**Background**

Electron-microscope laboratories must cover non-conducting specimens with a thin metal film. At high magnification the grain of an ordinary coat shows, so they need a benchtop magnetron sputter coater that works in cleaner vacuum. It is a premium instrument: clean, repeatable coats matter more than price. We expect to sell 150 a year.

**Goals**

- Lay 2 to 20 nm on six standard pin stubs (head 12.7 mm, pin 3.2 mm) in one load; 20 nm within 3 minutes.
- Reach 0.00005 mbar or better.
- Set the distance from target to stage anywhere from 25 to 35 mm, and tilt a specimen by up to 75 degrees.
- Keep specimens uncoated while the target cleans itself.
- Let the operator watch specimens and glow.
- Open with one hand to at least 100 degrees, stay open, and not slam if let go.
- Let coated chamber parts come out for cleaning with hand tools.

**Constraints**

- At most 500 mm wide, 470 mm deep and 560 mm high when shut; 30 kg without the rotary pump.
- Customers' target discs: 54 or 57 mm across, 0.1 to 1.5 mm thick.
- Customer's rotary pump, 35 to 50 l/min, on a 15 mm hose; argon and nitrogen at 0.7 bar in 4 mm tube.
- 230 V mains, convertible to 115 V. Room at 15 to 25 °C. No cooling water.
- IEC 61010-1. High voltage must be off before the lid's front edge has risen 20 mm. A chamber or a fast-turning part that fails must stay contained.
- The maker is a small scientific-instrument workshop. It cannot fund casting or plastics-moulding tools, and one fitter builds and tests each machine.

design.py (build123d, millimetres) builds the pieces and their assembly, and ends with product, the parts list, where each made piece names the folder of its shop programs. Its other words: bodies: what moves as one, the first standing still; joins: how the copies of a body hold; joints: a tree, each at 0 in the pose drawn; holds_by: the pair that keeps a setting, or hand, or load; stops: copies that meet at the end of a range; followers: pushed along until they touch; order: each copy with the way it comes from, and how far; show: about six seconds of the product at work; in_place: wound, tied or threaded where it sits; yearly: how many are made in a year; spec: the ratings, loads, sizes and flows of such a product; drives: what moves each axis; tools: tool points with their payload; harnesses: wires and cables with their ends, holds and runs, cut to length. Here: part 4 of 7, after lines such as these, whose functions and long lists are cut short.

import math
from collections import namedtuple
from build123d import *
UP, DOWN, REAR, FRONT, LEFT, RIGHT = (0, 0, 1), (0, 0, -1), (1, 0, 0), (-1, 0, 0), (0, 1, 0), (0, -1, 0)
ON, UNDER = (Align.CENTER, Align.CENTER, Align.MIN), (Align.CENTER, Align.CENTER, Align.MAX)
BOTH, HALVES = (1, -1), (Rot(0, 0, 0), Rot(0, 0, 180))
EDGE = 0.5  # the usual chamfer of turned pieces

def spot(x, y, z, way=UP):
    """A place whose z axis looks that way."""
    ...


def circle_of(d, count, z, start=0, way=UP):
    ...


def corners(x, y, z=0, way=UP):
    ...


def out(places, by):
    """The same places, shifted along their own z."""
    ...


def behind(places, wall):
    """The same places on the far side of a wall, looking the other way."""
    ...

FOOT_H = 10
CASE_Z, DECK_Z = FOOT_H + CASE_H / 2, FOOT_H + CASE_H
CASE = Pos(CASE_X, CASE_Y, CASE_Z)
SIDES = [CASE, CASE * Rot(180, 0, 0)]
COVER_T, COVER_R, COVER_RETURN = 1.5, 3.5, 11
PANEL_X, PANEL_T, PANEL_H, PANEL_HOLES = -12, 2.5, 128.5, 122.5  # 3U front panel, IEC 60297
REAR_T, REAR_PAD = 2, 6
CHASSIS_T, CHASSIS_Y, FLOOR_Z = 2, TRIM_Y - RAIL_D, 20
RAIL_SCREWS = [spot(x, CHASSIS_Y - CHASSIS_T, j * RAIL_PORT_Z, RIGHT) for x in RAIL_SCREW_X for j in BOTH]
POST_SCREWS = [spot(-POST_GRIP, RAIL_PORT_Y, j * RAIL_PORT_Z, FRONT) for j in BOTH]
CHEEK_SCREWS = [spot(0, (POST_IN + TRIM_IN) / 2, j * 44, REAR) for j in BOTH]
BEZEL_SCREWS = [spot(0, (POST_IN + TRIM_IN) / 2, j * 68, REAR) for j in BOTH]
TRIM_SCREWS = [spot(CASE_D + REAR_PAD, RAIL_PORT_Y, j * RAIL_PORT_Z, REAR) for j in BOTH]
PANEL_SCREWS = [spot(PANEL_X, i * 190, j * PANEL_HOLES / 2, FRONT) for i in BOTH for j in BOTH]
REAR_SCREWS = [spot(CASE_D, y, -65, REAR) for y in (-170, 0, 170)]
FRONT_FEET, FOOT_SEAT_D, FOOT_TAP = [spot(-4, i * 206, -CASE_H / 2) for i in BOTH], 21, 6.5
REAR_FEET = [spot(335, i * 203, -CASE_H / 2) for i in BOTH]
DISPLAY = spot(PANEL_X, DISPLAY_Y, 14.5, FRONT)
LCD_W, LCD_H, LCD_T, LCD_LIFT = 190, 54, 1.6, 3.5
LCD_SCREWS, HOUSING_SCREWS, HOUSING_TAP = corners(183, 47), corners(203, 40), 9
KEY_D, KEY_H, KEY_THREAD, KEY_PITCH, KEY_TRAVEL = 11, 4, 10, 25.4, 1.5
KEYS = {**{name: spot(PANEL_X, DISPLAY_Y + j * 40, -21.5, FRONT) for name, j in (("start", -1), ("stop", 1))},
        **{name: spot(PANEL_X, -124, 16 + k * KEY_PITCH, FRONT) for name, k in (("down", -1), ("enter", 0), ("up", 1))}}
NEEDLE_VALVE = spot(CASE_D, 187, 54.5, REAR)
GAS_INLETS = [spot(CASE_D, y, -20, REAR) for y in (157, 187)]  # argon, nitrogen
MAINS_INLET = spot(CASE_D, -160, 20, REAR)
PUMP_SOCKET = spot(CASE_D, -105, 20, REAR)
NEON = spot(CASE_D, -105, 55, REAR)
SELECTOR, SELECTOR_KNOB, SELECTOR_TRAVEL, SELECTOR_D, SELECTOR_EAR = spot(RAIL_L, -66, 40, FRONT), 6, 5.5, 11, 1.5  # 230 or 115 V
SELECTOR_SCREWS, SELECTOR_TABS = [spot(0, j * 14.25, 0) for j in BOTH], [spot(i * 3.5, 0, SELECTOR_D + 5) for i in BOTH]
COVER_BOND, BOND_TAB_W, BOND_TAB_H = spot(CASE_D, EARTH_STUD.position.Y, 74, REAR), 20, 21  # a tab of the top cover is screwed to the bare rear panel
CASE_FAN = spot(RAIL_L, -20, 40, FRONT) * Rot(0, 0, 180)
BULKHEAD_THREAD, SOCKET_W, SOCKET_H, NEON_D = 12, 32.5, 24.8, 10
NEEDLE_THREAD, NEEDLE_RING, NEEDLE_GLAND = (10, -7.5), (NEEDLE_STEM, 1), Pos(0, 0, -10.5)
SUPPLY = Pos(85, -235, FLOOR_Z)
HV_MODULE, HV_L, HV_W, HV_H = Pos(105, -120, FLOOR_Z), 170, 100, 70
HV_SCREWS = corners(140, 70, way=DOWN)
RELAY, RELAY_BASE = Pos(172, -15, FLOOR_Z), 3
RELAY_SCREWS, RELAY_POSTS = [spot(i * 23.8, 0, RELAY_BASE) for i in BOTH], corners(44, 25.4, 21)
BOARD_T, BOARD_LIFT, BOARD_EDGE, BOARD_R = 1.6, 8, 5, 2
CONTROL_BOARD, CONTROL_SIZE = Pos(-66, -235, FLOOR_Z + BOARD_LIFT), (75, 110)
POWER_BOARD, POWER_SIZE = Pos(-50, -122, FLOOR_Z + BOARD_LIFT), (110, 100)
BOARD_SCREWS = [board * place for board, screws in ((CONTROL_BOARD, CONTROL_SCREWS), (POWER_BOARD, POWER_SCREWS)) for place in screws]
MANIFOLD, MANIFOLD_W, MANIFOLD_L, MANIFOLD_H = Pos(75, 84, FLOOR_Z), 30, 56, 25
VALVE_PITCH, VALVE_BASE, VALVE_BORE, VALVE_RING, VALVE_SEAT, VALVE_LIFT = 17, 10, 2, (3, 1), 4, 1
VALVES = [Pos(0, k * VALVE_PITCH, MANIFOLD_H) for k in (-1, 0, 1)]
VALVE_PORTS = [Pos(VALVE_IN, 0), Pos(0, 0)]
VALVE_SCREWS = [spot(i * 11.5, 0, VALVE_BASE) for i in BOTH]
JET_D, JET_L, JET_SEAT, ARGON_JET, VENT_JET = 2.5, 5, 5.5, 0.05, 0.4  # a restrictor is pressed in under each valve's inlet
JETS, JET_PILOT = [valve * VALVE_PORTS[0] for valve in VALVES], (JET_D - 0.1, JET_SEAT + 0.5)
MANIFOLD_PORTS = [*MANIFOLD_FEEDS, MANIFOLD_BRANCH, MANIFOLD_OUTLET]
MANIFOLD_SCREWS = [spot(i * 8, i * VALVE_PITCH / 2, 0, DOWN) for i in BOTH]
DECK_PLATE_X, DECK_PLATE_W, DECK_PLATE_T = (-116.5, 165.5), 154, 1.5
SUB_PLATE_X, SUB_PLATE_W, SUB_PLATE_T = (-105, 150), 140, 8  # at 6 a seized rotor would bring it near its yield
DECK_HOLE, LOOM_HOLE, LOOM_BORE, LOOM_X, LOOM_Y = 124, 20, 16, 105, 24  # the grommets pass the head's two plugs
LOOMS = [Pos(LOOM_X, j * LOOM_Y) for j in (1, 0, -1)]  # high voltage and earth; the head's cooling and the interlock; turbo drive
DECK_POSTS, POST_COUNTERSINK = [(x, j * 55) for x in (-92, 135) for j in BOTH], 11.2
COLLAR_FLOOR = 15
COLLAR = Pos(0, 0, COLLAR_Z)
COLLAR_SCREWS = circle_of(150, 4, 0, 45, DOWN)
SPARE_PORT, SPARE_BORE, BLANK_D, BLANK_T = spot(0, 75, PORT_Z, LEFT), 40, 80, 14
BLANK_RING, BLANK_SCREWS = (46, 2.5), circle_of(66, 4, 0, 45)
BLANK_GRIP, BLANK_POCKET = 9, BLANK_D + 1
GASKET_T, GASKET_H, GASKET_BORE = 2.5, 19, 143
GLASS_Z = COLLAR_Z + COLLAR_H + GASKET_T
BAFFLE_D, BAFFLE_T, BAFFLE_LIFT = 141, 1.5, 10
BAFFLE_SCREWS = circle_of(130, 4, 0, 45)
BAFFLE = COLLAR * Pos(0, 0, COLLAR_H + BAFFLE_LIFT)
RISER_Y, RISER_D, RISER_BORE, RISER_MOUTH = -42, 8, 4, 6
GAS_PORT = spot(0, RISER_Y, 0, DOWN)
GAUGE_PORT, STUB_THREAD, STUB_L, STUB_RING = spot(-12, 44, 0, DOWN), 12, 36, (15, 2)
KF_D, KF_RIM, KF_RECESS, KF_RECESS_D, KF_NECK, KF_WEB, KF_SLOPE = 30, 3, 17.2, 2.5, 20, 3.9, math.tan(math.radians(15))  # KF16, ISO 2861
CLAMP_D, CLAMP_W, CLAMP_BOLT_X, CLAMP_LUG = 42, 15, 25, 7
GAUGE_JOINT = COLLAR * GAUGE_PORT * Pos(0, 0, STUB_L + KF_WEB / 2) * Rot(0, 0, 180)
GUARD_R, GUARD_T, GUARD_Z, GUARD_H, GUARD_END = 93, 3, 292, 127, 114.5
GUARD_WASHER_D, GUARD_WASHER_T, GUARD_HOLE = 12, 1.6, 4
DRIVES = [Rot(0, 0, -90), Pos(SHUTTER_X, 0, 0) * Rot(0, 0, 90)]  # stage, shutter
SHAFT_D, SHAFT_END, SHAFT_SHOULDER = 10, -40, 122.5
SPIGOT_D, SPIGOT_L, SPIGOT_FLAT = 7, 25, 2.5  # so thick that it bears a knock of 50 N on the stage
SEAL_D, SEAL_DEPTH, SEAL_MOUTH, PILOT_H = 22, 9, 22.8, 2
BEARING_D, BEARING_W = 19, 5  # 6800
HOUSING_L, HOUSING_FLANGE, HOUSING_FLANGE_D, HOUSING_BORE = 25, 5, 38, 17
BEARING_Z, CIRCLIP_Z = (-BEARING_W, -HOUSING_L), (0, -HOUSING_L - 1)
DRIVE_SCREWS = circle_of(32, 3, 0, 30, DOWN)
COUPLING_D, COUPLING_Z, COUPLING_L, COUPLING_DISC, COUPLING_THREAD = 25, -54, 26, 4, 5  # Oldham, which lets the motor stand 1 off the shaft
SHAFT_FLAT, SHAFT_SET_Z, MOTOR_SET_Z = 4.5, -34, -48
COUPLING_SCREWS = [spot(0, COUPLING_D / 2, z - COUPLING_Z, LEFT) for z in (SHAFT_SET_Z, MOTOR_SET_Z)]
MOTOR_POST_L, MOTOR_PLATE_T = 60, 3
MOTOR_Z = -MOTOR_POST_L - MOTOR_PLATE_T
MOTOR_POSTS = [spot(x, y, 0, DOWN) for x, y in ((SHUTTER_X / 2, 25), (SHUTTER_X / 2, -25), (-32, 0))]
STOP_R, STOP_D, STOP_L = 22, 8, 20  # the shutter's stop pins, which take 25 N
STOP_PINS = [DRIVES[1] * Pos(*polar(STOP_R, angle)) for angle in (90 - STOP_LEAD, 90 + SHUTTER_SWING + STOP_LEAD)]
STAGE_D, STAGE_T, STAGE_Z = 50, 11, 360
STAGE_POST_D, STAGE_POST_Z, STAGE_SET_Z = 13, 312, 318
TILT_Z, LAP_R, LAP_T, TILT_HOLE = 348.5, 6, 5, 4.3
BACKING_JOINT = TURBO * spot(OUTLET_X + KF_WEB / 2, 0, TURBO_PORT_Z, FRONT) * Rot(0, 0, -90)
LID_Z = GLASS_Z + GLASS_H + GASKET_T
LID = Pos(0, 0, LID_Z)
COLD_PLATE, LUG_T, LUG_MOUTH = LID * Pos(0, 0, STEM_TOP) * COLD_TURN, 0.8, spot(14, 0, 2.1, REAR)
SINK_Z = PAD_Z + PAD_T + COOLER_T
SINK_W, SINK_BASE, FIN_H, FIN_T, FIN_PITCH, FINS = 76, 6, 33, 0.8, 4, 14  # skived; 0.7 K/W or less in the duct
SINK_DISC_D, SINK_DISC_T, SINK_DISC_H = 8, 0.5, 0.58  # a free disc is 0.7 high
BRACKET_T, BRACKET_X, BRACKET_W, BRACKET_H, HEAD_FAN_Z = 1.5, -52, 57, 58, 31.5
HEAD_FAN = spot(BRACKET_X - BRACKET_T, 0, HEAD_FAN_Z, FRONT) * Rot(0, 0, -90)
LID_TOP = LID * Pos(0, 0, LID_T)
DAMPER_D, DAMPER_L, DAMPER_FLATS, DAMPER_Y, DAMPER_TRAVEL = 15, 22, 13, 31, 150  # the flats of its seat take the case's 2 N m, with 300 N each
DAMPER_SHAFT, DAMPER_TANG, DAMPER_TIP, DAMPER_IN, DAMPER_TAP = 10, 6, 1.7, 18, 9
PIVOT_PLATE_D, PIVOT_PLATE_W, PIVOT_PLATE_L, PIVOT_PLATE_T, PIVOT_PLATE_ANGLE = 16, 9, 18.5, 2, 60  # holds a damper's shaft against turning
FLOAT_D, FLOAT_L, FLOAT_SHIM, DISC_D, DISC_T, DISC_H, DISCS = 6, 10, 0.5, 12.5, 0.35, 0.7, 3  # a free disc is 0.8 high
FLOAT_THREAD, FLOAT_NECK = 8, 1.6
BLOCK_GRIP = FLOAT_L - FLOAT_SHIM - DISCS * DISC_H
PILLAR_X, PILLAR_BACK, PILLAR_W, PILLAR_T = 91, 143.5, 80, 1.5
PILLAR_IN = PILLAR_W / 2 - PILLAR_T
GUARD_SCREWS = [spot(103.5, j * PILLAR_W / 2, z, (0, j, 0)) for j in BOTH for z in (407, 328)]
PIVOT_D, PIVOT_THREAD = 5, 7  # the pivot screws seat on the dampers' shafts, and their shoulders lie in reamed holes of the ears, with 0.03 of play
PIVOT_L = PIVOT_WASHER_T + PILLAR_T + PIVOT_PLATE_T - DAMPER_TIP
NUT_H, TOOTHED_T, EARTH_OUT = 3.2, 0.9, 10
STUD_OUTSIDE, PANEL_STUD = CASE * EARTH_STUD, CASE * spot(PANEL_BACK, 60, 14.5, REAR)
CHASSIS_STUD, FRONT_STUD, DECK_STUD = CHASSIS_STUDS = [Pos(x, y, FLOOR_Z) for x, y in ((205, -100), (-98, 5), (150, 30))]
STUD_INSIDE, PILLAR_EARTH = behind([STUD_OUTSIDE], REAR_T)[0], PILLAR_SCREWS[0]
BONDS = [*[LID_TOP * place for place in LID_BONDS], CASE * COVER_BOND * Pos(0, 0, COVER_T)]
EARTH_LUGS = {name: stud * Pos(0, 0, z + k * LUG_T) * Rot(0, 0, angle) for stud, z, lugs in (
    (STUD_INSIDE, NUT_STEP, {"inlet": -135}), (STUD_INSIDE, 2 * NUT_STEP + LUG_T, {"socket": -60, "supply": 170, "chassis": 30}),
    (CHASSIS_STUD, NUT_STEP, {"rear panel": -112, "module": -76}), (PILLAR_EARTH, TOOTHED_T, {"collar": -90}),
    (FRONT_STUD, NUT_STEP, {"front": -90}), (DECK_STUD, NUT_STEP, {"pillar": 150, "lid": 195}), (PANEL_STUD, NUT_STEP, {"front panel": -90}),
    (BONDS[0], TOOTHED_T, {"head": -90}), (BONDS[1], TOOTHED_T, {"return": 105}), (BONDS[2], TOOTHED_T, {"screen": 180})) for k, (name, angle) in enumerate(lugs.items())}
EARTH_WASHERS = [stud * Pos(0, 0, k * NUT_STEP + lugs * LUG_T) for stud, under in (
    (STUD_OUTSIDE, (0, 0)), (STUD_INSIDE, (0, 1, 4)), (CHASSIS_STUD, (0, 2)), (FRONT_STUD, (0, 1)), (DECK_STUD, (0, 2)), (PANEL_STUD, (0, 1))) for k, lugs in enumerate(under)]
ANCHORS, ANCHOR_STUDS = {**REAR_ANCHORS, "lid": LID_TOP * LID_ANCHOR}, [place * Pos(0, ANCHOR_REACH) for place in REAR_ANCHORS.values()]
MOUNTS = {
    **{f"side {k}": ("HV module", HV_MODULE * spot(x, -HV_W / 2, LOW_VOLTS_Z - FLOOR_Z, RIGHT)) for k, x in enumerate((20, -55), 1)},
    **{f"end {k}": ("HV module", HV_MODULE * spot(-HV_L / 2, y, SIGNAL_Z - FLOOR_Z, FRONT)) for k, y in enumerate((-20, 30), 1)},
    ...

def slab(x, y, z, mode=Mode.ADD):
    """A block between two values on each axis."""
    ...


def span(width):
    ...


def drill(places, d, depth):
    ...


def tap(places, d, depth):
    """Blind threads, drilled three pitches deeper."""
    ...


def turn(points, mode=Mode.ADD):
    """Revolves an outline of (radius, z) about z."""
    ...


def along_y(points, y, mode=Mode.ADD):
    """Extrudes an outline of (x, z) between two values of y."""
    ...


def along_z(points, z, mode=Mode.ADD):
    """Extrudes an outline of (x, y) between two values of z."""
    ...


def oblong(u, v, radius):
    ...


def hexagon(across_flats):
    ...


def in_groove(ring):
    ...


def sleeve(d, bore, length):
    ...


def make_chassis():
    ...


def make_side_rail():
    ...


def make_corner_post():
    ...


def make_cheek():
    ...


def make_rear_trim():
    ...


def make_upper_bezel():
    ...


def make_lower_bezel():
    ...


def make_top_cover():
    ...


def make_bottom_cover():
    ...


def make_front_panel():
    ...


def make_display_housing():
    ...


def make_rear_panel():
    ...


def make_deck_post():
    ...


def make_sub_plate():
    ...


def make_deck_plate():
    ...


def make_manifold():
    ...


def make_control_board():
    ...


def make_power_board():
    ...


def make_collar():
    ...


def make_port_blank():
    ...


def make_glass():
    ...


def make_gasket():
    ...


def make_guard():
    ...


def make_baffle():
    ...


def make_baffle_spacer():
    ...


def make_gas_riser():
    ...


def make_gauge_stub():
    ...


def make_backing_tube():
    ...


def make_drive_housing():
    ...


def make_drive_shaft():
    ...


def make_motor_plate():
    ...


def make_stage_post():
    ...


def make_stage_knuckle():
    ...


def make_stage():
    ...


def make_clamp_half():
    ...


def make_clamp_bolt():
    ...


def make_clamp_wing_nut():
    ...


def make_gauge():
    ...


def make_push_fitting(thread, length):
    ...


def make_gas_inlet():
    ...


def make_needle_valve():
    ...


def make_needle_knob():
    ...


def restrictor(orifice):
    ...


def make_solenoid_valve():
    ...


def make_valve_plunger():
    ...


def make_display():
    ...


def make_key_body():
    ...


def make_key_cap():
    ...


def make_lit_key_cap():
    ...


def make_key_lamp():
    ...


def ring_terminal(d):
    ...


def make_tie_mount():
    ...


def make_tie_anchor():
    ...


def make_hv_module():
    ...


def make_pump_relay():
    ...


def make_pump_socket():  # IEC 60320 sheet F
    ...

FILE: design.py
def make_selector():
    with BuildPart() as selector:
        along_z(oblong(span(13.5), span(35), 3), (0, SELECTOR_EAR))
        Box(13.5, 22, SELECTOR_D, align=ON)
        Box(SELECTOR_KNOB + 0.2, SELECTOR_KNOB + SELECTOR_TRAVEL, SELECTOR_KNOB, align=ON, mode=Mode.SUBTRACT)
        with Locations(*SELECTOR_TABS):
            Box(0.5, 2.8, 5, align=UNDER)
        drill(out(SELECTOR_SCREWS, SELECTOR_EAR), 3, SELECTOR_EAR)  # M3
    return selector.part


def make_selector_slide():  # lies flush, and is moved with a screwdriver
    with BuildPart() as slide:
        slab(span(SELECTOR_KNOB), span(SELECTOR_KNOB), (-REAR_T, SELECTOR_KNOB))
        slab(span(SELECTOR_KNOB), span(1.2), (-REAR_T, 0), Mode.SUBTRACT)
    return slide.part


def make_neon():
    r = NEON_D / 2 - 0.1
    with BuildPart() as neon:
        turn([(0, 3), (6, 3, 2), (6, 0), (r, 0), (r, -REAR_T), (r + 0.5, -REAR_T), (r, -7), (r, -25), (0, -25)])
        for i in BOTH:
            slab((i * 2, i * 2.5), span(2.8), (-32, -25))
    return neon.part


# ---- Bought: fasteners, seals and bearings
CLINCH_HOLE, WASHER_T, WAVE_T = {3: 4.2, 4: 5.4}, {3: 0.5, 4: 0.8}, 0.5


def shank(d, length):
    return [(0, -length), (0.38 * d, -length), (d / 2, 0.12 * d - length)]


def cap_screw(d, length):
    head, key = {3: (5.5, 2.5), 4: (7, 3), 5: (8.5, 4)}[d]
    with BuildPart() as screw:
        turn([*shank(d, length), (d / 2, 0), (head / 2, 0), (head / 2, 0.9 * d), (0.45 * head, d), (0, d)])
        along_z(hexagon(key), (0.45 * d, d), Mode.SUBTRACT)
    return screw.part


def vented_screw(d, length):
    with BuildPart() as screw:
        add(cap_screw(d, length))
        Hole(0.45)
    return screw.part


def make_shoulder_screw():
    with BuildPart() as screw:
        turn([*shank(5, FLOAT_THREAD), (2.5, -FLOAT_NECK), (1.9, -FLOAT_NECK), (1.9, 0), (FLOAT_D / 2, 0), (FLOAT_D / 2, FLOAT_L), (5, FLOAT_L), (5, FLOAT_L + 4.5, 0.5), (0, FLOAT_L + 4.5)])
        along_z(hexagon(3), (FLOAT_L + 2.1, FLOAT_L + 4.5), Mode.SUBTRACT)
    return screw.part


def disc_spring(d, guide, t, height):  # as fitted
    bore = guide / 2 + 0.1
    with BuildPart() as disc:
        turn([(d / 2, 0), (d / 2, t), (bore, height), (bore, height - t)])
    return disc.part


def button_screw(d, length):
    head, key = {4: (7.6, 2.5), 8: (14, 5)}[d]
    with BuildPart() as screw:
        turn([*shank(d, length), (d / 2, 0), (head / 2, 0), (head / 2, 0.08 * d), (0.41 * head, 0.37 * d, 0.7 * d), (0.24 * head, 0.55 * d), (0, 0.55 * d)])
        along_z(hexagon(key), (0.2 * d, d), Mode.SUBTRACT)
    return screw.part


def make_pivot_screw():
    with BuildPart() as screw:
        add(button_screw(4, PIVOT_L + PIVOT_THREAD))
        Cylinder(PIVOT_D / 2 - 0.015, PIVOT_L, align=UNDER)
    return screw.part


def pan_screw(d, length):
    head, height = {3: (5.6, 2.4), 4: (8, 3.1)}[d]
    with BuildPart() as screw:
        turn([*shank(d, length), (d / 2, 0), (head / 2, 0), (head / 2, height, 0.55 * height), (0, height)])
        with Locations((0, 0, height)):
            Box(d, 0.22 * d, 1.1 * height, mode=Mode.SUBTRACT)
            Box(0.22 * d, d, 1.1 * height, mode=Mode.SUBTRACT)
    return screw.part


def countersunk_screw(d, length):
    with BuildPart() as screw:
        turn([*shank(d, length), (d / 2, -0.62 * d), (1.12 * d, 0), (0, 0)])
        along_z(hexagon(0.6 * d), (-0.44 * d, 0), Mode.SUBTRACT)
    return screw.part


def set_screw(d, length):
    with BuildPart() as screw:
        add(stud(d, length))
        along_z(hexagon(d / 2), (-d / 2, 0), Mode.SUBTRACT)
    return screw.part


def stud(d, length):
    with BuildPart() as part:
        turn([*shank(d, length), (d / 2, 0), (0, 0)])
    return part.part


def clinch_stud(d, length):
    with BuildPart() as part:
        add(stud(d, length), rotation=(180, 0, 0))
    return part.part


def make_toothed_washer():
    with BuildPart() as washer:
        Cylinder(4, TOOTHED_T, align=ON)
        Hole(2.15)
        with PolarLocations(4, 8):
            Box(2, 1.2, TOOTHED_T, align=ON, mode=Mode.SUBTRACT)
    return washer.part


def dowel(d, length):
    with BuildPart() as pin:
        Cylinder(d / 2, length, align=ON)
        chamfer(pin.edges().filter_by(GeomType.CIRCLE), 0.3)
    return pin.part

def nut(d, across_flats, height):
    with BuildPart() as part:
        along_z(hexagon(across_flats), (0, height))
        Hole(d / 2)
    return part.part


def lock_nut(d, across_flats, height, overall):
    collar = across_flats / 2 - 0.2
    with BuildPart() as part:
        along_z(hexagon(across_flats), (0, height))
        turn([(0, 0), (collar, 0), (collar, overall, 0.8), (0, overall)])  # its collar holds the nylon ring
        Hole(d / 2)
    return part.part


def clinch_nut(d):
    body, height = {3: (6.3, 1.5), 4: (7.9, 2)}[d]
    with BuildPart() as part:
        turn([(d / 2, -0.9), (CLINCH_HOLE[d] / 2, -0.9), (CLINCH_HOLE[d] / 2, 0), (body / 2, 0), (body / 2, height), (d / 2, height)])
    return part.part


def hexagon_post(d, across_flats, length):
    with BuildPart() as post:
        along_z(hexagon(across_flats), (0, length))
        turn([*shank(d, 2 * d), (d / 2, 0), (0, 0)])
        drill([spot(0, 0, length)], d, 2 * d)
    return post.part


def o_ring(bore, cord):
    with BuildPart() as ring:
        Torus((bore + cord) / 2, cord / 2)
    return ring.part


def make_guard_washer():
    with BuildPart() as washer:
        turn([(3.36 - GUARD_WASHER_T, 0), (GUARD_WASHER_D / 2, 0), (GUARD_WASHER_D / 2, GUARD_WASHER_T, 1.2), (3.36, GUARD_WASHER_T)])
    return washer.part


def make_grommet():
    bore, r, lip = LOOM_BORE / 2, LOOM_HOLE / 2, LOOM_HOLE / 2 + 1.5
    with BuildPart() as grommet:
        turn([(bore, -2, 1), (lip, -2, 1), (lip, 0), (r, 0), (r, SUB_PLATE_T), (lip, SUB_PLATE_T), (lip, SUB_PLATE_T + 2, 1), (bore, SUB_PLATE_T + 2, 1)])
    return grommet.part


def make_damper():
    with BuildPart() as case:
        Cylinder(DAMPER_D / 2 - 0.02, DAMPER_L, align=UNDER)
        chamfer(case.edges().filter_by(GeomType.CIRCLE), EDGE)
        Box(DAMPER_D, DAMPER_FLATS - 0.04, DAMPER_L, align=UNDER, mode=Mode.INTERSECT)
        drill([spot(0, 0, 0)], DAMPER_SHAFT + 0.06, DAMPER_IN + 0.05)
    return case.part


def make_damper_shaft():  # from the shoulder of its tang
    with BuildPart() as shaft:
        Cylinder(DAMPER_SHAFT / 2, DAMPER_TIP, align=ON)
        Box(DAMPER_D, DAMPER_TANG, DAMPER_TIP, align=ON, mode=Mode.INTERSECT)
        Cylinder(DAMPER_SHAFT / 2, PILLAR_IN - PIVOT_PLATE_T - DAMPER_Y + DAMPER_IN, align=UNDER)
        tap([spot(0, 0, DAMPER_TIP)], 4, DAMPER_TAP)
    return shaft.part


def make_coupling():  # its two hubs and the disc that slides between them are drawn as one
    hub, r = (COUPLING_L - COUPLING_DISC) / 2, COUPLING_D / 2
    with BuildPart() as coupling:
        turn([(0, 0), (r, 0), (r, hub), (r - EDGE, hub), (r - EDGE, COUPLING_L - hub), (r, COUPLING_L - hub), (r, COUPLING_L), (0, COUPLING_L)])
        Hole(MOTOR_SHAFT / 2 + 0.01)
        drill([spot(0, 0, COUPLING_L)], SHAFT_D + 0.02, hub)
        drill([spot(0, 0, COUPLING_L - hub)], SHAFT_D + 2, COUPLING_DISC)
        drill(COUPLING_SCREWS, COUPLING_THREAD, r)
    return coupling.part


# ---- Bought: gear motor
MOTOR_D = 37  # gearbox diameter
MOTOR_GEARS = 26.5  # gearbox length
MOTOR_CAN = 34.5  # motor diameter
MOTOR_CAN_L = 30.8  # motor length behind the gearbox
MOTOR_OFF = 7  # shaft from the gearbox's middle
MOTOR_SHAFT = 6  # shaft diameter
MOTOR_FLAT = 5.5  # shaft over its flat
MOTOR_SHAFT_L = 21  # shaft's end from the front
MOTOR_FLAT_L = 12  # length of the flat
MOTOR_BOSS = 12  # boss round the shaft, diameter
MOTOR_BOSS_H = 6  # boss height
MOTOR_RING = 31  # circle of the six M3 threads, diameter
MOTOR_SCREWS = [drive * Pos(0, -MOTOR_OFF) * place for drive in DRIVES for place in circle_of(MOTOR_RING, 3, MOTOR_PLATE_T, 30)]


def make_gear_motor():
    end = -MOTOR_GEARS - MOTOR_CAN_L
    with BuildPart() as motor:
        with Locations((0, -MOTOR_OFF, 0)):
            Cylinder(MOTOR_D / 2, 3, align=UNDER)  # front plate
            Cylinder(MOTOR_D / 2 - 0.3, MOTOR_GEARS, align=UNDER)
            with Locations((0, 0, 1 - MOTOR_GEARS)):
                Cylinder(MOTOR_D / 2, 1, align=UNDER)
            with Locations((0, 0, -MOTOR_GEARS)):
                Cylinder(MOTOR_CAN / 2, MOTOR_CAN_L, align=UNDER)
            with PolarLocations(MOTOR_RING / 2, 6, 30):
                Cylinder(1.5, 6, mode=Mode.SUBTRACT)
        fillet(motor.edges().filter_by(GeomType.CIRCLE).group_by(Axis.Z)[0], 2)
        Cylinder(MOTOR_BOSS / 2, MOTOR_BOSS_H, align=ON)
        Cylinder(MOTOR_SHAFT / 2 + 0.03, 2 * MOTOR_BOSS_H, mode=Mode.SUBTRACT)
        with Locations((0, -MOTOR_OFF, end)):
            Cylinder(5, 2.5, align=UNDER)  # rear bearing
        with Locations((-11, -MOTOR_OFF, end), (11, -MOTOR_OFF, end)):
            Box(0.5, 3, 6, align=UNDER)  # terminals
    return motor.part


def make_motor_shaft():
    with BuildPart() as shaft:
        with Locations((0, 0, -MOTOR_BOSS_H + 0.1)):
            Cylinder(MOTOR_SHAFT / 2, MOTOR_SHAFT_L + MOTOR_BOSS_H - 0.1, align=ON)
        chamfer(shaft.edges().group_by(Axis.Z)[-1], 0.5)
        with Locations((0, MOTOR_FLAT - MOTOR_SHAFT / 2, MOTOR_SHAFT_L - MOTOR_FLAT_L)):
            Box(MOTOR_SHAFT, MOTOR_SHAFT, MOTOR_FLAT_L, align=(Align.CENTER, Align.MIN, Align.MIN), mode=Mode.SUBTRACT)
    return shaft.part


# ---- Bought: 24 V supply
SUPPLY_L = 215  # length
SUPPLY_W = 115  # width
SUPPLY_H = 30  # height
SUPPLY_HOLES = [[-75.0, -25.0], [-75.0, 25.0], [75.0, -25.0], [75.0, 25.0]]  # threaded holes in the base, x and y
SUPPLY_THREAD = 4  # their thread
SUPPLY_SCREW_IN = 4  # how deep a screw may enter the base
SUPPLY_ENDS = 9  # screw terminals
SUPPLY_PITCH = 9.5  # terminals, centre to centre
SUPPLY_STEP = 17  # length of the terminals' end
SUPPLY_VENTS = [23, 2]  # ventilation slots along and across
SUPPLY_VENT_X = -8.5  # middle of the ventilation slots
UNIT_SCREWS = out([SUPPLY * spot(x, y, 0, DOWN) for x, y in SUPPLY_HOLES] + [HV_MODULE * place for place in HV_SCREWS] + [MANIFOLD * place for place in MANIFOLD_SCREWS], CHASSIS_T)


def make_supply():
    edge = SUPPLY_L / 2 - SUPPLY_STEP  # the cover ends here, the terminals begin
    side = -SUPPLY_W / 2 + 3 + SUPPLY_ENDS * SUPPLY_PITCH / 2  # middle of the terminals
    with BuildPart() as supply:
        with Locations((-SUPPLY_STEP / 2, 0, 0)):
            Box(SUPPLY_L - SUPPLY_STEP, SUPPLY_W, SUPPLY_H, align=ON)
        Box(SUPPLY_L, SUPPLY_W, 1.5, align=ON)
        with Locations((edge + SUPPLY_STEP / 2 - 1, side, 0)):
            Box(SUPPLY_STEP - 2, SUPPLY_ENDS * SUPPLY_PITCH + 1.5, SUPPLY_H - 13, align=ON)
        with Locations(*[(edge + SUPPLY_STEP / 2 - 1, side + (k - SUPPLY_ENDS / 2) * SUPPLY_PITCH, 0) for k in range(SUPPLY_ENDS + 1)]):
            Box(SUPPLY_STEP - 2, 1.5, SUPPLY_H - 5, align=ON)
        with Locations(*[(edge + SUPPLY_STEP / 2, side + (k + 0.5 - SUPPLY_ENDS / 2) * SUPPLY_PITCH, SUPPLY_H - 13) for k in range(SUPPLY_ENDS)]):
            Cylinder(SUPPLY_PITCH * 0.35, 2.5, align=ON)  # terminal screws
        with Locations(*[(edge + SUPPLY_STEP / 2, side + (k + 0.5 - SUPPLY_ENDS / 2) * SUPPLY_PITCH, SUPPLY_H - 10.5) for k in range(SUPPLY_ENDS)]):
            Box(SUPPLY_PITCH * 0.6, 1, 1.6, mode=Mode.SUBTRACT)
        with Locations(Location((edge, SUPPLY_W / 2 - 5, SUPPLY_H / 2), (0, 90, 0))):
            Cylinder(2.5, 4, align=ON)  # trims the output voltage
        with Locations((SUPPLY_VENT_X, 0, SUPPLY_H)):
            with GridLocations(8, 50, *SUPPLY_VENTS):
                Box(4, 42, 2, mode=Mode.SUBTRACT)
        with Locations(*[(x, y, 0) for x, y in SUPPLY_HOLES]):
            Cylinder(SUPPLY_THREAD / 2, SUPPLY_SCREW_IN, align=ON, mode=Mode.SUBTRACT)
    return supply.part


def make_supply_terminal_cover():
    edge = SUPPLY_L / 2 - SUPPLY_STEP
    with BuildPart() as cover:
        with Locations((edge + 0.3, -SUPPLY_W / 2 + 3 + SUPPLY_ENDS * SUPPLY_PITCH / 2, SUPPLY_H - 0.5)):
            Box(SUPPLY_STEP - 0.3, SUPPLY_ENDS * SUPPLY_PITCH + 1.5, 1.2, align=(Align.MIN, Align.CENTER, Align.MAX))
        with Locations((SUPPLY_L / 2, -SUPPLY_W / 2 + 3 + SUPPLY_ENDS * SUPPLY_PITCH / 2, SUPPLY_H - 0.5)):
            Box(1.2, SUPPLY_ENDS * SUPPLY_PITCH + 1.5, 7, align=(Align.MAX, Align.CENTER, Align.MAX))
    return cover.part


# ---- Bought: fan
FAN_S = 50  # side of the square frame
FAN_T = 15  # depth of the frame
FAN_P = 40  # pitch of the four screw holes
FAN_HOLE = 4.3  # screw hole
FAN_FL = 7.5  # thickness of each of the two flanges
FAN_BORE = 47.2  # air duct's inner diameter
FAN_HUB = 25  # rotor hub's diameter
FAN_BLADES = 7  # blades
FAN_ARMS = 3  # struts that hold the motor
FAN_ARM = 2.2  # depth of the struts
FAN_WIRE = 1.2  # lead's outer diameter
FAN_SCREWS = corners(FAN_P, FAN_P)
FAN_STRUT = 30  # the leads follow a strut, which aims so many degrees toward a corner
FAN_NOTCH, FAN_LEAD_PITCH = 5, 2.5  # they leave by a notch in the flange, clear of the sheet that the fan stands on
FAN_LEAD = spot(FAN_S / 2 * math.tan(math.radians(FAN_STRUT)), -FAN_S / 2, FAN_NOTCH / 2, RIGHT)
FANS = [LID_TOP * HEAD_FAN, CASE * CASE_FAN]


def make_fan_frame():
    with BuildPart() as frame:
        with BuildSketch(Plane.XY, Plane.XY.offset(FAN_T - FAN_FL)):
            RectangleRounded(FAN_S, FAN_S, (FAN_S - FAN_P) * 0.42)
        extrude(amount=FAN_FL)
        with Locations((0, 0, FAN_T / 2)):
            Cylinder(FAN_S / 2 - 0.2, FAN_T)
            Cylinder(FAN_BORE / 2, FAN_T, mode=Mode.SUBTRACT)
        with Locations((0, 0, FAN_ARM / 2)):
            Cylinder(FAN_HUB / 2, FAN_ARM)  # motor's base, with the circuit board inside
        reach = (FAN_BORE + 1 - FAN_HUB) / 2 + 1
        for k in range(FAN_ARMS):
            with Locations(Location((0, 0, 0), (0, 0, 360 / FAN_ARMS * k - 90 + FAN_STRUT)) * Location((FAN_HUB / 2 - 1 + reach / 2, 0, FAN_ARM / 2))):
                Box(reach, 2 * FAN_WIRE + 1.4, FAN_ARM)
        with Locations(*[(x, y, FAN_T / 2) for x in (-FAN_P / 2, FAN_P / 2) for y in (-FAN_P / 2, FAN_P / 2)]):
            Cylinder(FAN_HOLE / 2, FAN_T, mode=Mode.SUBTRACT)
        with Locations(Rot(0, 0, FAN_STRUT) * Pos(0, -FAN_HUB / 2 + 1 - FAN_S / 2, FAN_WIRE / 2)):
            Box(2 * FAN_WIRE + 0.1, FAN_S, FAN_WIRE + 0.1, mode=Mode.SUBTRACT)  # the leads' channel, out through the flange
        with Locations(FAN_LEAD):
            Box(FAN_NOTCH, FAN_NOTCH, FAN_NOTCH, mode=Mode.SUBTRACT)
    return frame.part


def make_fan_rotor():
    low, high = FAN_ARM + 0.4, FAN_T - 0.5
    tall, tip = high - low - 0.8, FAN_BORE / 2 - 0.012 * FAN_S - 0.1
    with BuildPart() as blade:
        for r, lean in ((FAN_HUB / 2 - 0.6, 48), (tip + 2, 28)):
            c, s = math.cos(math.radians(lean)), math.sin(math.radians(lean))
            half = tall / s / 2 * 0.94
            with BuildSketch(Plane((r, 0, (low + high) / 2), (0, c, s), (1, 0, 0))):
                with BuildLine():
                    ThreePointArc((-half, 0), (0, half * 0.14 + 0.5 + FAN_S / 150), (half, 0))
                    ThreePointArc((half, 0), (0, half * 0.14), (-half, 0))
                make_face()
        loft()
        with Locations((0, 0, (low + high) / 2)):
            Cylinder(tip, high - low, mode=Mode.INTERSECT)
    with BuildPart() as rotor:
        with Locations((0, 0, (low + high) / 2)):
            Cylinder(FAN_HUB / 2, high - low)
        fillet(rotor.edges().group_by(Axis.Z)[-1], FAN_HUB * 0.04)
        for k in range(FAN_BLADES):
            add(blade.part.rotate(Axis.Z, 360 / FAN_BLADES * k))
    return rotor.part


# ---- Bought: mains inlet, IEC 60320 C14
INLET_W = 31  # overall width
INLET_H = 51.5  # overall height
INLET_T = 3  # flange thickness
INLET_CUT_W = 27.5  # cut-out width
INLET_CUT_H = 47.5  # cut-out height
INLET_CUT_R = 2  # largest corner radius of the cut-out
INLET_INLET_Y = -13.5  # middle of the inlet from the middle of the cut-out
INLET_FUSE_Y = 0.3  # middle of the fuse drawer
INLET_SWITCH_Y = 14  # middle of the switch
INLET_TILT = 9  # the rocker's tilt to either side
INLET_BEHIND = 24  # depth of the body behind the panel's outside
INLET_TAB = 4.8  # tab width, 0.8 thick
INLET_TAB_L = 8  # tab length


def make_mains_inlet():
    floor = INLET_T - 16.5  # the pins stand on it
    with BuildPart() as inlet:
        with BuildSketch():
            RectangleRounded(INLET_W, INLET_H, 2)
        extrude(amount=INLET_T)
        with BuildSketch():
            RectangleRounded(INLET_CUT_W - 0.4, INLET_CUT_H - 0.4, INLET_CUT_R + 0.3)
        extrude(amount=-INLET_BEHIND)
        with BuildSketch(Plane.XY.offset(INLET_T)):
            with Locations((0, INLET_INLET_Y)):
                Polygon((-12.3, -8.3), (12.3, -8.3), (12.3, 3.3), (7.3, 8.3), (-7.3, 8.3), (-12.3, 3.3), align=None)
        extrude(amount=-16.5, mode=Mode.SUBTRACT)
        with Locations((-7, INLET_INLET_Y - 2, floor - 0.5), (7, INLET_INLET_Y - 2, floor - 0.5), (0, INLET_INLET_Y + 2, floor - 0.5)):
            Box(2, 4, 15.5, align=ON)
        with Locations((-7, INLET_INLET_Y - 2, -INLET_BEHIND), (7, INLET_INLET_Y - 2, -INLET_BEHIND), (0, INLET_INLET_Y + 2, -INLET_BEHIND),
            *[(x, INLET_SWITCH_Y + y, -INLET_BEHIND) for x in (-4, 4) for y in (-3.5, 3.5)]):
            Box(0.8, INLET_TAB, 2 * INLET_TAB_L)
        with Locations((0, INLET_SWITCH_Y, INLET_T)):
            Box(19.2, 13, 18, mode=Mode.SUBTRACT)  # the rocker's well
        for i in BOTH:  # snaps that spring out behind the panel
            along_y([(i * (INLET_CUT_W / 2 + x), -REAR_T - z) for x, z in ((-0.5, 0.1), (1, 0.1), (-0.5, 7))], span(8))
        with BuildSketch(Plane((0, INLET_FUSE_Y, INLET_T))):
            Rectangle(24, 8)
            Rectangle(23, 7, mode=Mode.SUBTRACT)
            with Locations((0, -3)):
                Rectangle(7, 2)  # notch to pull the drawer out
        extrude(amount=-1.5, mode=Mode.SUBTRACT)
    return inlet.part


def make_mains_rocker():
    with BuildPart() as rocker:
        along_y([(-8.8, 3.2), (0, 1.8), (8.8, 3.2), (8.2, -3), (-8.2, -3)], span(12.6))
    return rocker.part


# ---- Bought: shaft seal
LIP_SEAL_W = 7  # width


def make_lip_seal():
    r, h, w = SHAFT_D / 2, (SEAL_D - SHAFT_D) / 2, LIP_SEAL_W  # h is the room between shaft and housing
    ring = [(0.93, 0), (1, 0.1), (1, 0.9), (0.93, 1), (0.76, 1), (0.72, 0.95), (0.72, 0.28)]
    # the lip touches the shaft at 0.72 of the width: steep (45 deg) on the oil side, shallow (25 deg) on the air side
    lip = [(0.3, 0.28), (0.25, 0.42), (0.3, 0.56), (0.3, 0.76), (0.36, 0.8), (0.36, 0.88), (0.3, 0.95), (0.23, 0.95), (0, 0.72), (0.205, 0.28), (0.22, 0)]
    with BuildPart() as seal:
        with BuildSketch(Plane.XZ):
            with BuildLine():
                Polyline(*[(r + a * h, b * w) for a, b in ring], *[(r + a * w, b * w) for a, b in lip], close=True)
            make_face()
            with Locations((r + 0.34 * w, 0.66 * w)):
                Circle(0.07 * w)  # the garter spring, in its groove, a little to the air side of the edge
        revolve(axis=Axis.Z)
    return seal.part


# ---- Bought: circlip
CIRCLIP_T = 1  # ring thickness
CIRCLIP_LUG = 3.3  # height of the lugs, across the ring
CIRCLIP_B = 1.8  # ring's width opposite the gap
CIRCLIP_HOLE = 1.5  # plier holes
CIRCLIP_WIDE = 3.0  # width of a lug, along the ring
CIRCLIP_GROOVE = 9.6  # groove diameter
CIRCLIP_GAP = 2.4  # gap between the lugs, fitted


def make_circlip():
    inner = CIRCLIP_GROOVE / 2  # it sits on the groove's floor
    across = CIRCLIP_GAP / 2 + CIRCLIP_WIDE / 2  # from the middle to a plier hole
    with BuildPart() as ring:
        with BuildSketch() as flat:
            with Locations((0, 0.2 * CIRCLIP_B)):
                Circle(inner + 0.8 * CIRCLIP_B)  # off centre: the ring thins towards its lugs
            with Locations((-across, -0.6 * inner), (across, -0.6 * inner)):
                Rectangle(CIRCLIP_WIDE, inner + CIRCLIP_LUG, align=(Align.CENTER, Align.MAX))
            Circle(inner + CIRCLIP_LUG, mode=Mode.INTERSECT)
            Circle(inner, mode=Mode.SUBTRACT)
            Rectangle(CIRCLIP_GAP, inner + 2 * CIRCLIP_LUG, align=(Align.CENTER, Align.MAX), mode=Mode.SUBTRACT)
            fillet(flat.vertices(), 0.15 * CIRCLIP_B)
            down = math.sqrt((inner + CIRCLIP_LUG - CIRCLIP_HOLE) ** 2 - across**2)
            with Locations((-across, -down), (across, -down)):
                Circle(CIRCLIP_HOLE / 2, mode=Mode.SUBTRACT)  # for the pliers
        extrude(amount=CIRCLIP_T)
    return ring.part


# ---- Bought: KF16 centring ring
KF_RING_LIP = 17  # lips' outside diameter
KF_RING_BORE = 16  # bore
KF_RING_H = 8  # height over both lips
KF_RING_RING = 18  # O-ring's inside diameter
KF_RING_CORD = 5  # O-ring's cord


def make_centring_ring():
    with BuildPart() as ring:
        Cylinder(KF_RING_LIP / 2, KF_RING_H)
        Cylinder(KF_RING_RING / 2, KF_WEB)
        Cylinder(KF_RING_BORE / 2, KF_RING_H, mode=Mode.SUBTRACT)
    return ring.part


# ---- Bought: rubber foot
FOOT_D = 20  # diameter at the product
FOOT_D2 = 17  # diameter at the floor
FOOT_HOLE = 4.3  # hole for the screw
FOOT_SINK = 9  # recess for the screw's head
FOOT_SEAT = 2.8  # from the product to the face under the screw's head
FOOT_WASHER = 10.6  # washer's outside diameter


def make_foot():
    with BuildPart() as foot:
        with Locations((0, 0, -FOOT_H / 2)):
            Cone(FOOT_D2 / 2, FOOT_D / 2, FOOT_H)
        fillet(foot.edges().group_by(Axis.Z)[0], 0.08 * FOOT_H + 0.3)
        with Locations((0, 0, -FOOT_H / 2)):
            Cylinder(FOOT_HOLE / 2, FOOT_H, mode=Mode.SUBTRACT)
        with Locations((0, 0, -(FOOT_H + FOOT_SEAT) / 2)):
            Cylinder(FOOT_SINK / 2, FOOT_H - FOOT_SEAT, mode=Mode.SUBTRACT)
        with Locations((0, 0, 0.5 - FOOT_SEAT)):
            Cylinder(FOOT_WASHER / 2, 1, mode=Mode.SUBTRACT)  # the washer, moulded in
    return foot.part


def make_foot_washer():
    with BuildPart() as washer:
        with Locations((0, 0, 0.5 - FOOT_SEAT)):
            Cylinder(FOOT_WASHER / 2, 1)
            Cylinder(FOOT_HOLE / 2, 1, mode=Mode.SUBTRACT)
    return washer.part


# ---- Lists for the product

def each(piece, *numbers):
    """Copies of a piece: the first n, or those from one number to another."""
    first, last = (1, *numbers)[-2:]
    return [f"{piece}-{k}" for k in range(first, last + 1)]


def put(copies, way=None, travel=None):
    step = {"put": [copies] if isinstance(copies, str) else copies}
    return {**step, "from": list(way), "travel": travel} if way else step


def point(place, x=0, y=0, z=0):
    return [round(v, 3) for v in (place * Pos(x, y, z)).position]


def thread(male, d, pitch, z0, z1, x=0, y=0):
    return {"male": male, "d": d, "pitch": pitch, "from": [x, y, z0], "to": [x, y, z1]}


def made(material, finish, **more):
    return {"material": material, "finish": finish, **more}


def unit(name, material, finish, grams, **more):
    return {"bought": name, "material": material, "finish": finish, "grams": grams, **more}


if __name__ == "__main__":
    drives = [COLLAR * drive for drive in DRIVES]
    kf_joints = [BACKING_JOINT, GAUGE_JOINT]
    clinch_m3, clinch_m4 = clinch_nut(3), clinch_nut(4)
    disc_levels, sink_levels = [[seat * spot(0, 0, (k + k % 2) * height, DOWN if k % 2 else UP) for k in range(DISCS)] for seat, height in (
        (LID_TOP * Pos(0, 0, BLOCK_GRIP + FLOAT_SHIM), DISC_H), (LID * Pos(0, 0, SINK_Z + SINK_BASE), SINK_DISC_H))]

    def at(places, piece, frames=(Location(),)):
        return [frame * place * piece for frame in frames for place in places]

    assembly = Compound(children=[
        CASE * make_chassis(),  # Chassis-1
        *at(SIDES, make_side_rail()),  # Side rail
        *at(RAIL_SCREWS, cap_screw(4, 8), SIDES),  # Rail screw
        *at(SIDES, make_corner_post()),  # Corner post
        *at(POST_SCREWS, cap_screw(4, 20), SIDES),  # Post screw
        *at(SIDES, make_cheek()),  # Cheek
        *at(CHEEK_SCREWS, cap_screw(3, 35), SIDES),  # Cheek screw
        CASE * make_upper_bezel(),  # Upper bezel-1
        CASE * make_lower_bezel(),  # Lower bezel-1
        *at(BEZEL_SCREWS, cap_screw(3, 8), SIDES),  # Bezel screw
        CASE * make_top_cover(),  # Top cover-1
        CASE * make_bottom_cover(),  # Bottom cover-1
        *at(SIDES, make_rear_trim()),  # Rear trim
        *at(TRIM_SCREWS, button_screw(4, 16), SIDES),  # Trim screw
        *at(FRONT_FEET + REAR_FEET, make_foot(), [CASE]),  # Foot
        *at(FRONT_FEET + REAR_FEET, make_foot_washer(), [CASE]),  # Foot washer
        *at(behind(FRONT_FEET + REAR_FEET, FOOT_SEAT), pan_screw(4, 8), [CASE]),  # Foot screw
        *at(out(REAR_FEET, COVER_T), clinch_m4, [CASE]),  # Foot nut
        CASE * make_front_panel(),  # Front panel-1
        *at(PANEL_SCREWS + REAR_SCREWS, pan_screw(3, 8), [CASE]),  # Panel screw
        CASE * DISPLAY * make_display_housing(),  # Display housing-1
        *at(behind(HOUSING_SCREWS, PANEL_T), pan_screw(3, 10), [CASE * DISPLAY]),  # Housing screw
        CASE * DISPLAY * Pos(0, 0, LCD_LIFT) * make_display(),  # Display-1
        *at(out(LCD_SCREWS, -PANEL_T), sleeve(CLINCH_HOLE[3], 3, PANEL_T + LCD_LIFT), [CASE * DISPLAY]),  # Display standoff
        *at(out(LCD_SCREWS, LCD_LIFT + LCD_T), pan_screw(3, 6), [CASE * DISPLAY]),  # Display screw
        *at(KEYS.values(), make_key_body(), [CASE]),  # Key switch
        *at([place for name, place in KEYS.items() if name != "start"], make_key_cap(), [CASE]),  # Key button
        CASE * KEYS["start"] * make_lit_key_cap(),  # Lit key button-1
        CASE * KEYS["start"] * make_key_lamp(),  # Key lamp-1
        *at(behind(KEYS.values(), PANEL_T), nut(KEY_THREAD, 13, 2), [CASE]),  # Key nut
        CASE * make_rear_panel(),  # Rear panel-1
        *at(behind(REAR_SCREWS, REAR_T + CHASSIS_T), clinch_m3, [CASE]),  # Panel nut
        CASE * MAINS_INLET * make_mains_inlet(),  # Mains inlet-1
        CASE * MAINS_INLET * Pos(0, INLET_SWITCH_Y, INLET_T - 1) * Rot(0, -INLET_TILT, 0) * make_mains_rocker(),  # Mains rocker-1
        CASE * PUMP_SOCKET * make_pump_socket(),  # Pump socket-1
        CASE * NEON * make_neon(),  # Neon lamp-1
        CASE * SELECTOR * make_selector(),  # Voltage selector-1
        CASE * SELECTOR * Pos(0, SELECTOR_TRAVEL / 2) * make_selector_slide(),  # Selector slide-1
        *at(behind(SELECTOR_SCREWS, REAR_T), pan_screw(3, 5), [CASE * SELECTOR]),  # Selector screw
        STUD_OUTSIDE * Pos(0, 0, EARTH_OUT) * stud(4, 30),  # Earth stud-1
        *at(out(CHASSIS_STUDS, -CHASSIS_T) + out([PANEL_STUD], -PANEL_T), clinch_stud(4, 18)),  # Chassis stud
        *at([*EARTH_WASHERS, PILLAR_EARTH, *BONDS], make_toothed_washer()),  # Toothed washer
        *at(out(EARTH_WASHERS, TOOTHED_T), nut(4, 7, NUT_H)),  # Earth nut
        *at(EARTH_LUGS.values(), ring_terminal(4)),  # Earth lug
        *at(out(BONDS[:-1], TOOTHED_T + LUG_T) + out(BONDS[-1:], TOOTHED_T), pan_screw(4, 8)),  # Bond screw

        *at(behind([COVER_BOND], REAR_T), clinch_m4, [CASE]),  # Bond nut
        *at([place for _, place in MOUNTS.values()], make_tie_mount()),  # Tie mount
        *at(ANCHORS.values(), make_tie_anchor()),  # Tie anchor
        *at(GAS_INLETS, make_gas_inlet(), [CASE]),  # Gas inlet
        CASE * NEEDLE_VALVE * make_needle_valve(),  # Needle valve-1
        CASE * NEEDLE_VALVE * make_needle_knob(),  # Needle knob-1
        CASE * NEEDLE_VALVE * NEEDLE_GLAND * o_ring(*NEEDLE_RING),  # Needle seal-1
        *at([*behind(GAS_INLETS, REAR_T), NEEDLE_VALVE], nut(BULKHEAD_THREAD, 15, 3), [CASE]),  # Bulkhead nut
        *at(FANS, make_fan_frame()),  # Fan frame
        *at(FANS, make_fan_rotor()),  # Fan rotor
        *at(out(FAN_SCREWS, FAN_T), pan_screw(4, 20), FANS[:1]),  # Fan screw
        *at(behind(FAN_SCREWS, REAR_T), pan_screw(4, 25), FANS[1:]),  # Case fan screw
        *at(behind(FAN_SCREWS, BRACKET_T), clinch_m4, FANS[:1]),  # Head fan nut
        *at(out(FAN_SCREWS, FAN_T), lock_nut(4, 7, NUT_H, 5), FANS[1:]),  # Case fan nut
        SUPPLY * make_supply(),  # Power supply-1
        SUPPLY * make_supply_terminal_cover(),  # Terminal cover-1
        HV_MODULE * make_hv_module(),  # HV module-1
        *at(UNIT_SCREWS[:8], sleeve(9, 4.3, WASHER_T[4])),  # Supply washer
        *at(out(UNIT_SCREWS[:4], WASHER_T[4]), pan_screw(4, 6)),  # Supply screw
        *at(out(UNIT_SCREWS[4:8], WASHER_T[4]), pan_screw(4, 8)),  # Module screw
        *at(UNIT_SCREWS[8:], pan_screw(4, 8)),  # Manifold screw
        RELAY * make_pump_relay(),  # Pump relay-1
        *at(RELAY_SCREWS, pan_screw(4, 8), [RELAY]),  # Relay screw
        *at(behind(RELAY_SCREWS, RELAY_BASE + CHASSIS_T), clinch_m4, [RELAY]),  # Relay nut
        CONTROL_BOARD * make_control_board(),  # Control board-1
        POWER_BOARD * make_power_board(),  # Power board-1
        *at(out(BOARD_SCREWS, -BOARD_T - BOARD_LIFT - CHASSIS_T), sleeve(CLINCH_HOLE[3], 3, BOARD_LIFT + CHASSIS_T)),  # Board standoff
        *at(BOARD_SCREWS, pan_screw(3, 6)),  # Board screw
        MANIFOLD * make_manifold(),  # Manifold-1
        *at(out(JETS[:2], -JET_SEAT), restrictor(ARGON_JET), [MANIFOLD]),  # Argon restrictor
        *at(out(JETS[2:], -JET_SEAT), restrictor(VENT_JET), [MANIFOLD]),  # Vent restrictor
        *at(VALVES, make_solenoid_valve(), [MANIFOLD]),  # Solenoid valve
        *at(VALVES, make_valve_plunger(), [MANIFOLD]),  # Valve plunger
        *at(behind(VALVE_PORTS, 0), in_groove(VALVE_RING) * o_ring(*VALVE_RING), [MANIFOLD * valve for valve in VALVES]),  # Valve seal
        *at(VALVE_SCREWS, cap_screw(3, 16), [MANIFOLD * valve for valve in VALVES]),  # Valve screw
        *at(MANIFOLD_PORTS, make_push_fitting(5, 4), [MANIFOLD]),  # Manifold fitting
        *at([Pos(x, y, FLOOR_Z) for x, y in DECK_POSTS], make_deck_post()),  # Deck post
        *at([spot(x, y, FLOOR_Z - CHASSIS_T, DOWN) for x, y in DECK_POSTS], cap_screw(5, 12)),  # Deck screw
        *at([Pos(x, y, DECK_Z) for x, y in DECK_POSTS], countersunk_screw(5, 20)),  # Sub plate screw
        Pos(0, 0, DECK_Z - SUB_PLATE_T) * make_sub_plate(),  # Sub plate-1
        *at(out(LOOMS, DECK_Z - SUB_PLATE_T), make_grommet()),  # Grommet
        Pos(0, 0, DECK_Z) * make_deck_plate(),  # Deck plate-1
        COLLAR * make_collar(),  # Collar-1
        *at(out(COLLAR_SCREWS, DECK_PLATE_T + SUB_PLATE_T), cap_screw(5, 20), [COLLAR]),  # Collar screw
        COLLAR * SPARE_PORT * make_port_blank(),  # Port blank-1
        COLLAR * SPARE_PORT * in_groove(BLANK_RING) * o_ring(*BLANK_RING),  # Blank seal-1
        *at(out(BLANK_SCREWS, BLANK_GRIP), cap_screw(4, 16), [COLLAR * SPARE_PORT]),  # Blank screw
        Pos(0, 0, GLASS_Z) * make_glass(),  # Glass cylinder-1
        *at([spot(0, 0, GLASS_Z - GASKET_T), spot(0, 0, LID_Z, DOWN)], make_gasket()),  # Gasket
        Pos(0, 0, GUARD_Z) * make_guard(),  # Guard-1
        *at(out(GUARD_SCREWS, GUARD_T), make_guard_washer()),  # Guard washer
        *at(out(GUARD_SCREWS, GUARD_T + GUARD_WASHER_T), countersunk_screw(3, 10)),  # Guard screw
        *at(behind(GUARD_SCREWS, PILLAR_T), clinch_m3),  # Guard nut
        BAFFLE * make_baffle(),  # Baffle-1
        *at(out(BAFFLE_SCREWS, -BAFFLE_LIFT), make_baffle_spacer(), [BAFFLE]),  # Baffle spacer
        *at(out(BAFFLE_SCREWS, BAFFLE_T), vented_screw(3, 20), [BAFFLE]),  # Baffle screw
        COLLAR * Pos(0, RISER_Y, COLLAR_FLOOR) * make_gas_riser(),  # Gas riser-1
        COLLAR * GAS_PORT * make_push_fitting(RISER_D, 6),  # Chamber fitting-1
        COLLAR * GAUGE_PORT * make_gauge_stub(),  # Gauge stub-1
        COLLAR * GAUGE_PORT * in_groove(STUB_RING) * o_ring(*STUB_RING),  # Stub seal-1
        GAUGE_JOINT * Pos(0, 0, KF_WEB / 2) * make_gauge(),  # Vacuum gauge-1
        *at(kf_joints, make_centring_ring()),  # Centring ring
        *at(kf_joints, o_ring(KF_RING_RING, KF_RING_CORD)),  # Centring seal
        *at([Rot(0, 0, 0), Rot(180, 0, 0)], make_clamp_half(), kf_joints),  # Clamp half
        *at([spot(CLAMP_BOLT_X, 0, 0, LEFT)], make_clamp_bolt(), kf_joints),  # Clamp bolt
        *at([spot(CLAMP_BOLT_X, CLAMP_LUG, 0, LEFT) * Rot(0, 0, 65)], make_clamp_wing_nut(), kf_joints),  # Clamp wing nut
        BACKING_JOINT * Rot(180, 0, 0) * Pos(0, 0, KF_WEB / 2) * make_backing_tube(),  # Backing tube-1
        *at(drives, make_drive_housing()),  # Drive housing
        *at(out(DRIVE_SCREWS, HOUSING_FLANGE), cap_screw(3, 12), drives),  # Drive screw
        *at(drives, make_drive_shaft()),  # Drive shaft
        *at([spot(0, 0, SEAL_DEPTH, DOWN)], make_lip_seal(), drives),  # Shaft seal
        *at([Pos(0, 0, z) for z in BEARING_Z], sleeve(BEARING_D, 13.2, BEARING_W), drives),  # Bearing outer
        *at([Pos(0, 0, z) for z in BEARING_Z], sleeve(13.1, SHAFT_D, BEARING_W), drives),  # Bearing inner
        *at([Pos(0, 0, z) for z in CIRCLIP_Z], make_circlip(), drives),  # Circlip
        *at([Pos(0, 0, COUPLING_Z)], make_coupling(), drives),  # Coupling
        *at([spot(0, SHAFT_FLAT + 8, SHAFT_SET_Z, LEFT)], set_screw(COUPLING_THREAD, 8), drives),  # Shaft set screw
        drives[0] * spot(0, MOTOR_FLAT - MOTOR_SHAFT / 2 + 10, MOTOR_SET_Z, LEFT) * set_screw(COUPLING_THREAD, 10),  # Motor set screw-1
        drives[1] * spot(0, MOTOR_FLAT - MOTOR_SHAFT / 2 + 20, MOTOR_SET_Z, LEFT) * set_screw(COUPLING_THREAD, 20),  # Stop screw-1
        drives[1] * spot(0, COUPLING_D / 2, MOTOR_SET_Z, LEFT) * nut(COUPLING_THREAD, 8, 2.5),  # Stop nut-1
        *at(out(STOP_PINS, -MOTOR_POST_L), sleeve(STOP_D, 4, STOP_L), [COLLAR]),  # Stop pin
        *at(behind(STOP_PINS, -MOTOR_Z), cap_screw(4, 12), [COLLAR]),  # Stop pin screw
        COLLAR * Pos(0, 0, MOTOR_Z) * make_motor_plate(),  # Motor plate-1
        *at(MOTOR_POSTS, hexagon_post(4, 7, MOTOR_POST_L), [COLLAR]),  # Motor post
        *at(out(MOTOR_POSTS, -MOTOR_Z), cap_screw(4, 10), [COLLAR]),  # Motor plate screw
        *at(out(drives, MOTOR_Z), make_gear_motor()),  # Gear motor
        *at(out(drives, MOTOR_Z), make_motor_shaft()),  # Motor shaft
        *at(out(MOTOR_SCREWS, MOTOR_Z), sleeve(7, 3.2, WASHER_T[3]), [COLLAR]),  # Motor washer
        *at(out(MOTOR_SCREWS, MOTOR_Z + WASHER_T[3]), pan_screw(3, 6), [COLLAR]),  # Motor screw
        Pos(0, 0, STAGE_POST_Z) * make_stage_post(),  # Stage post-1
        spot(0, SPIGOT_FLAT + 4, STAGE_SET_Z, LEFT) * set_screw(3, 4),  # Height screw-1
        Pos(0, 0, TILT_Z) * make_stage_knuckle(),  # Stage knuckle-1
        spot(0, LAP_T, TILT_Z, LEFT) * sleeve(9, 4.3, WAVE_T),  # Wave washer-1
        spot(0, LAP_T + WAVE_T, TILT_Z, LEFT) * cap_screw(4, 10),  # Tilt screw-1
        Pos(0, 0, STAGE_Z) * Rot(0, 0, -6) * make_stage(),  # Stage-1
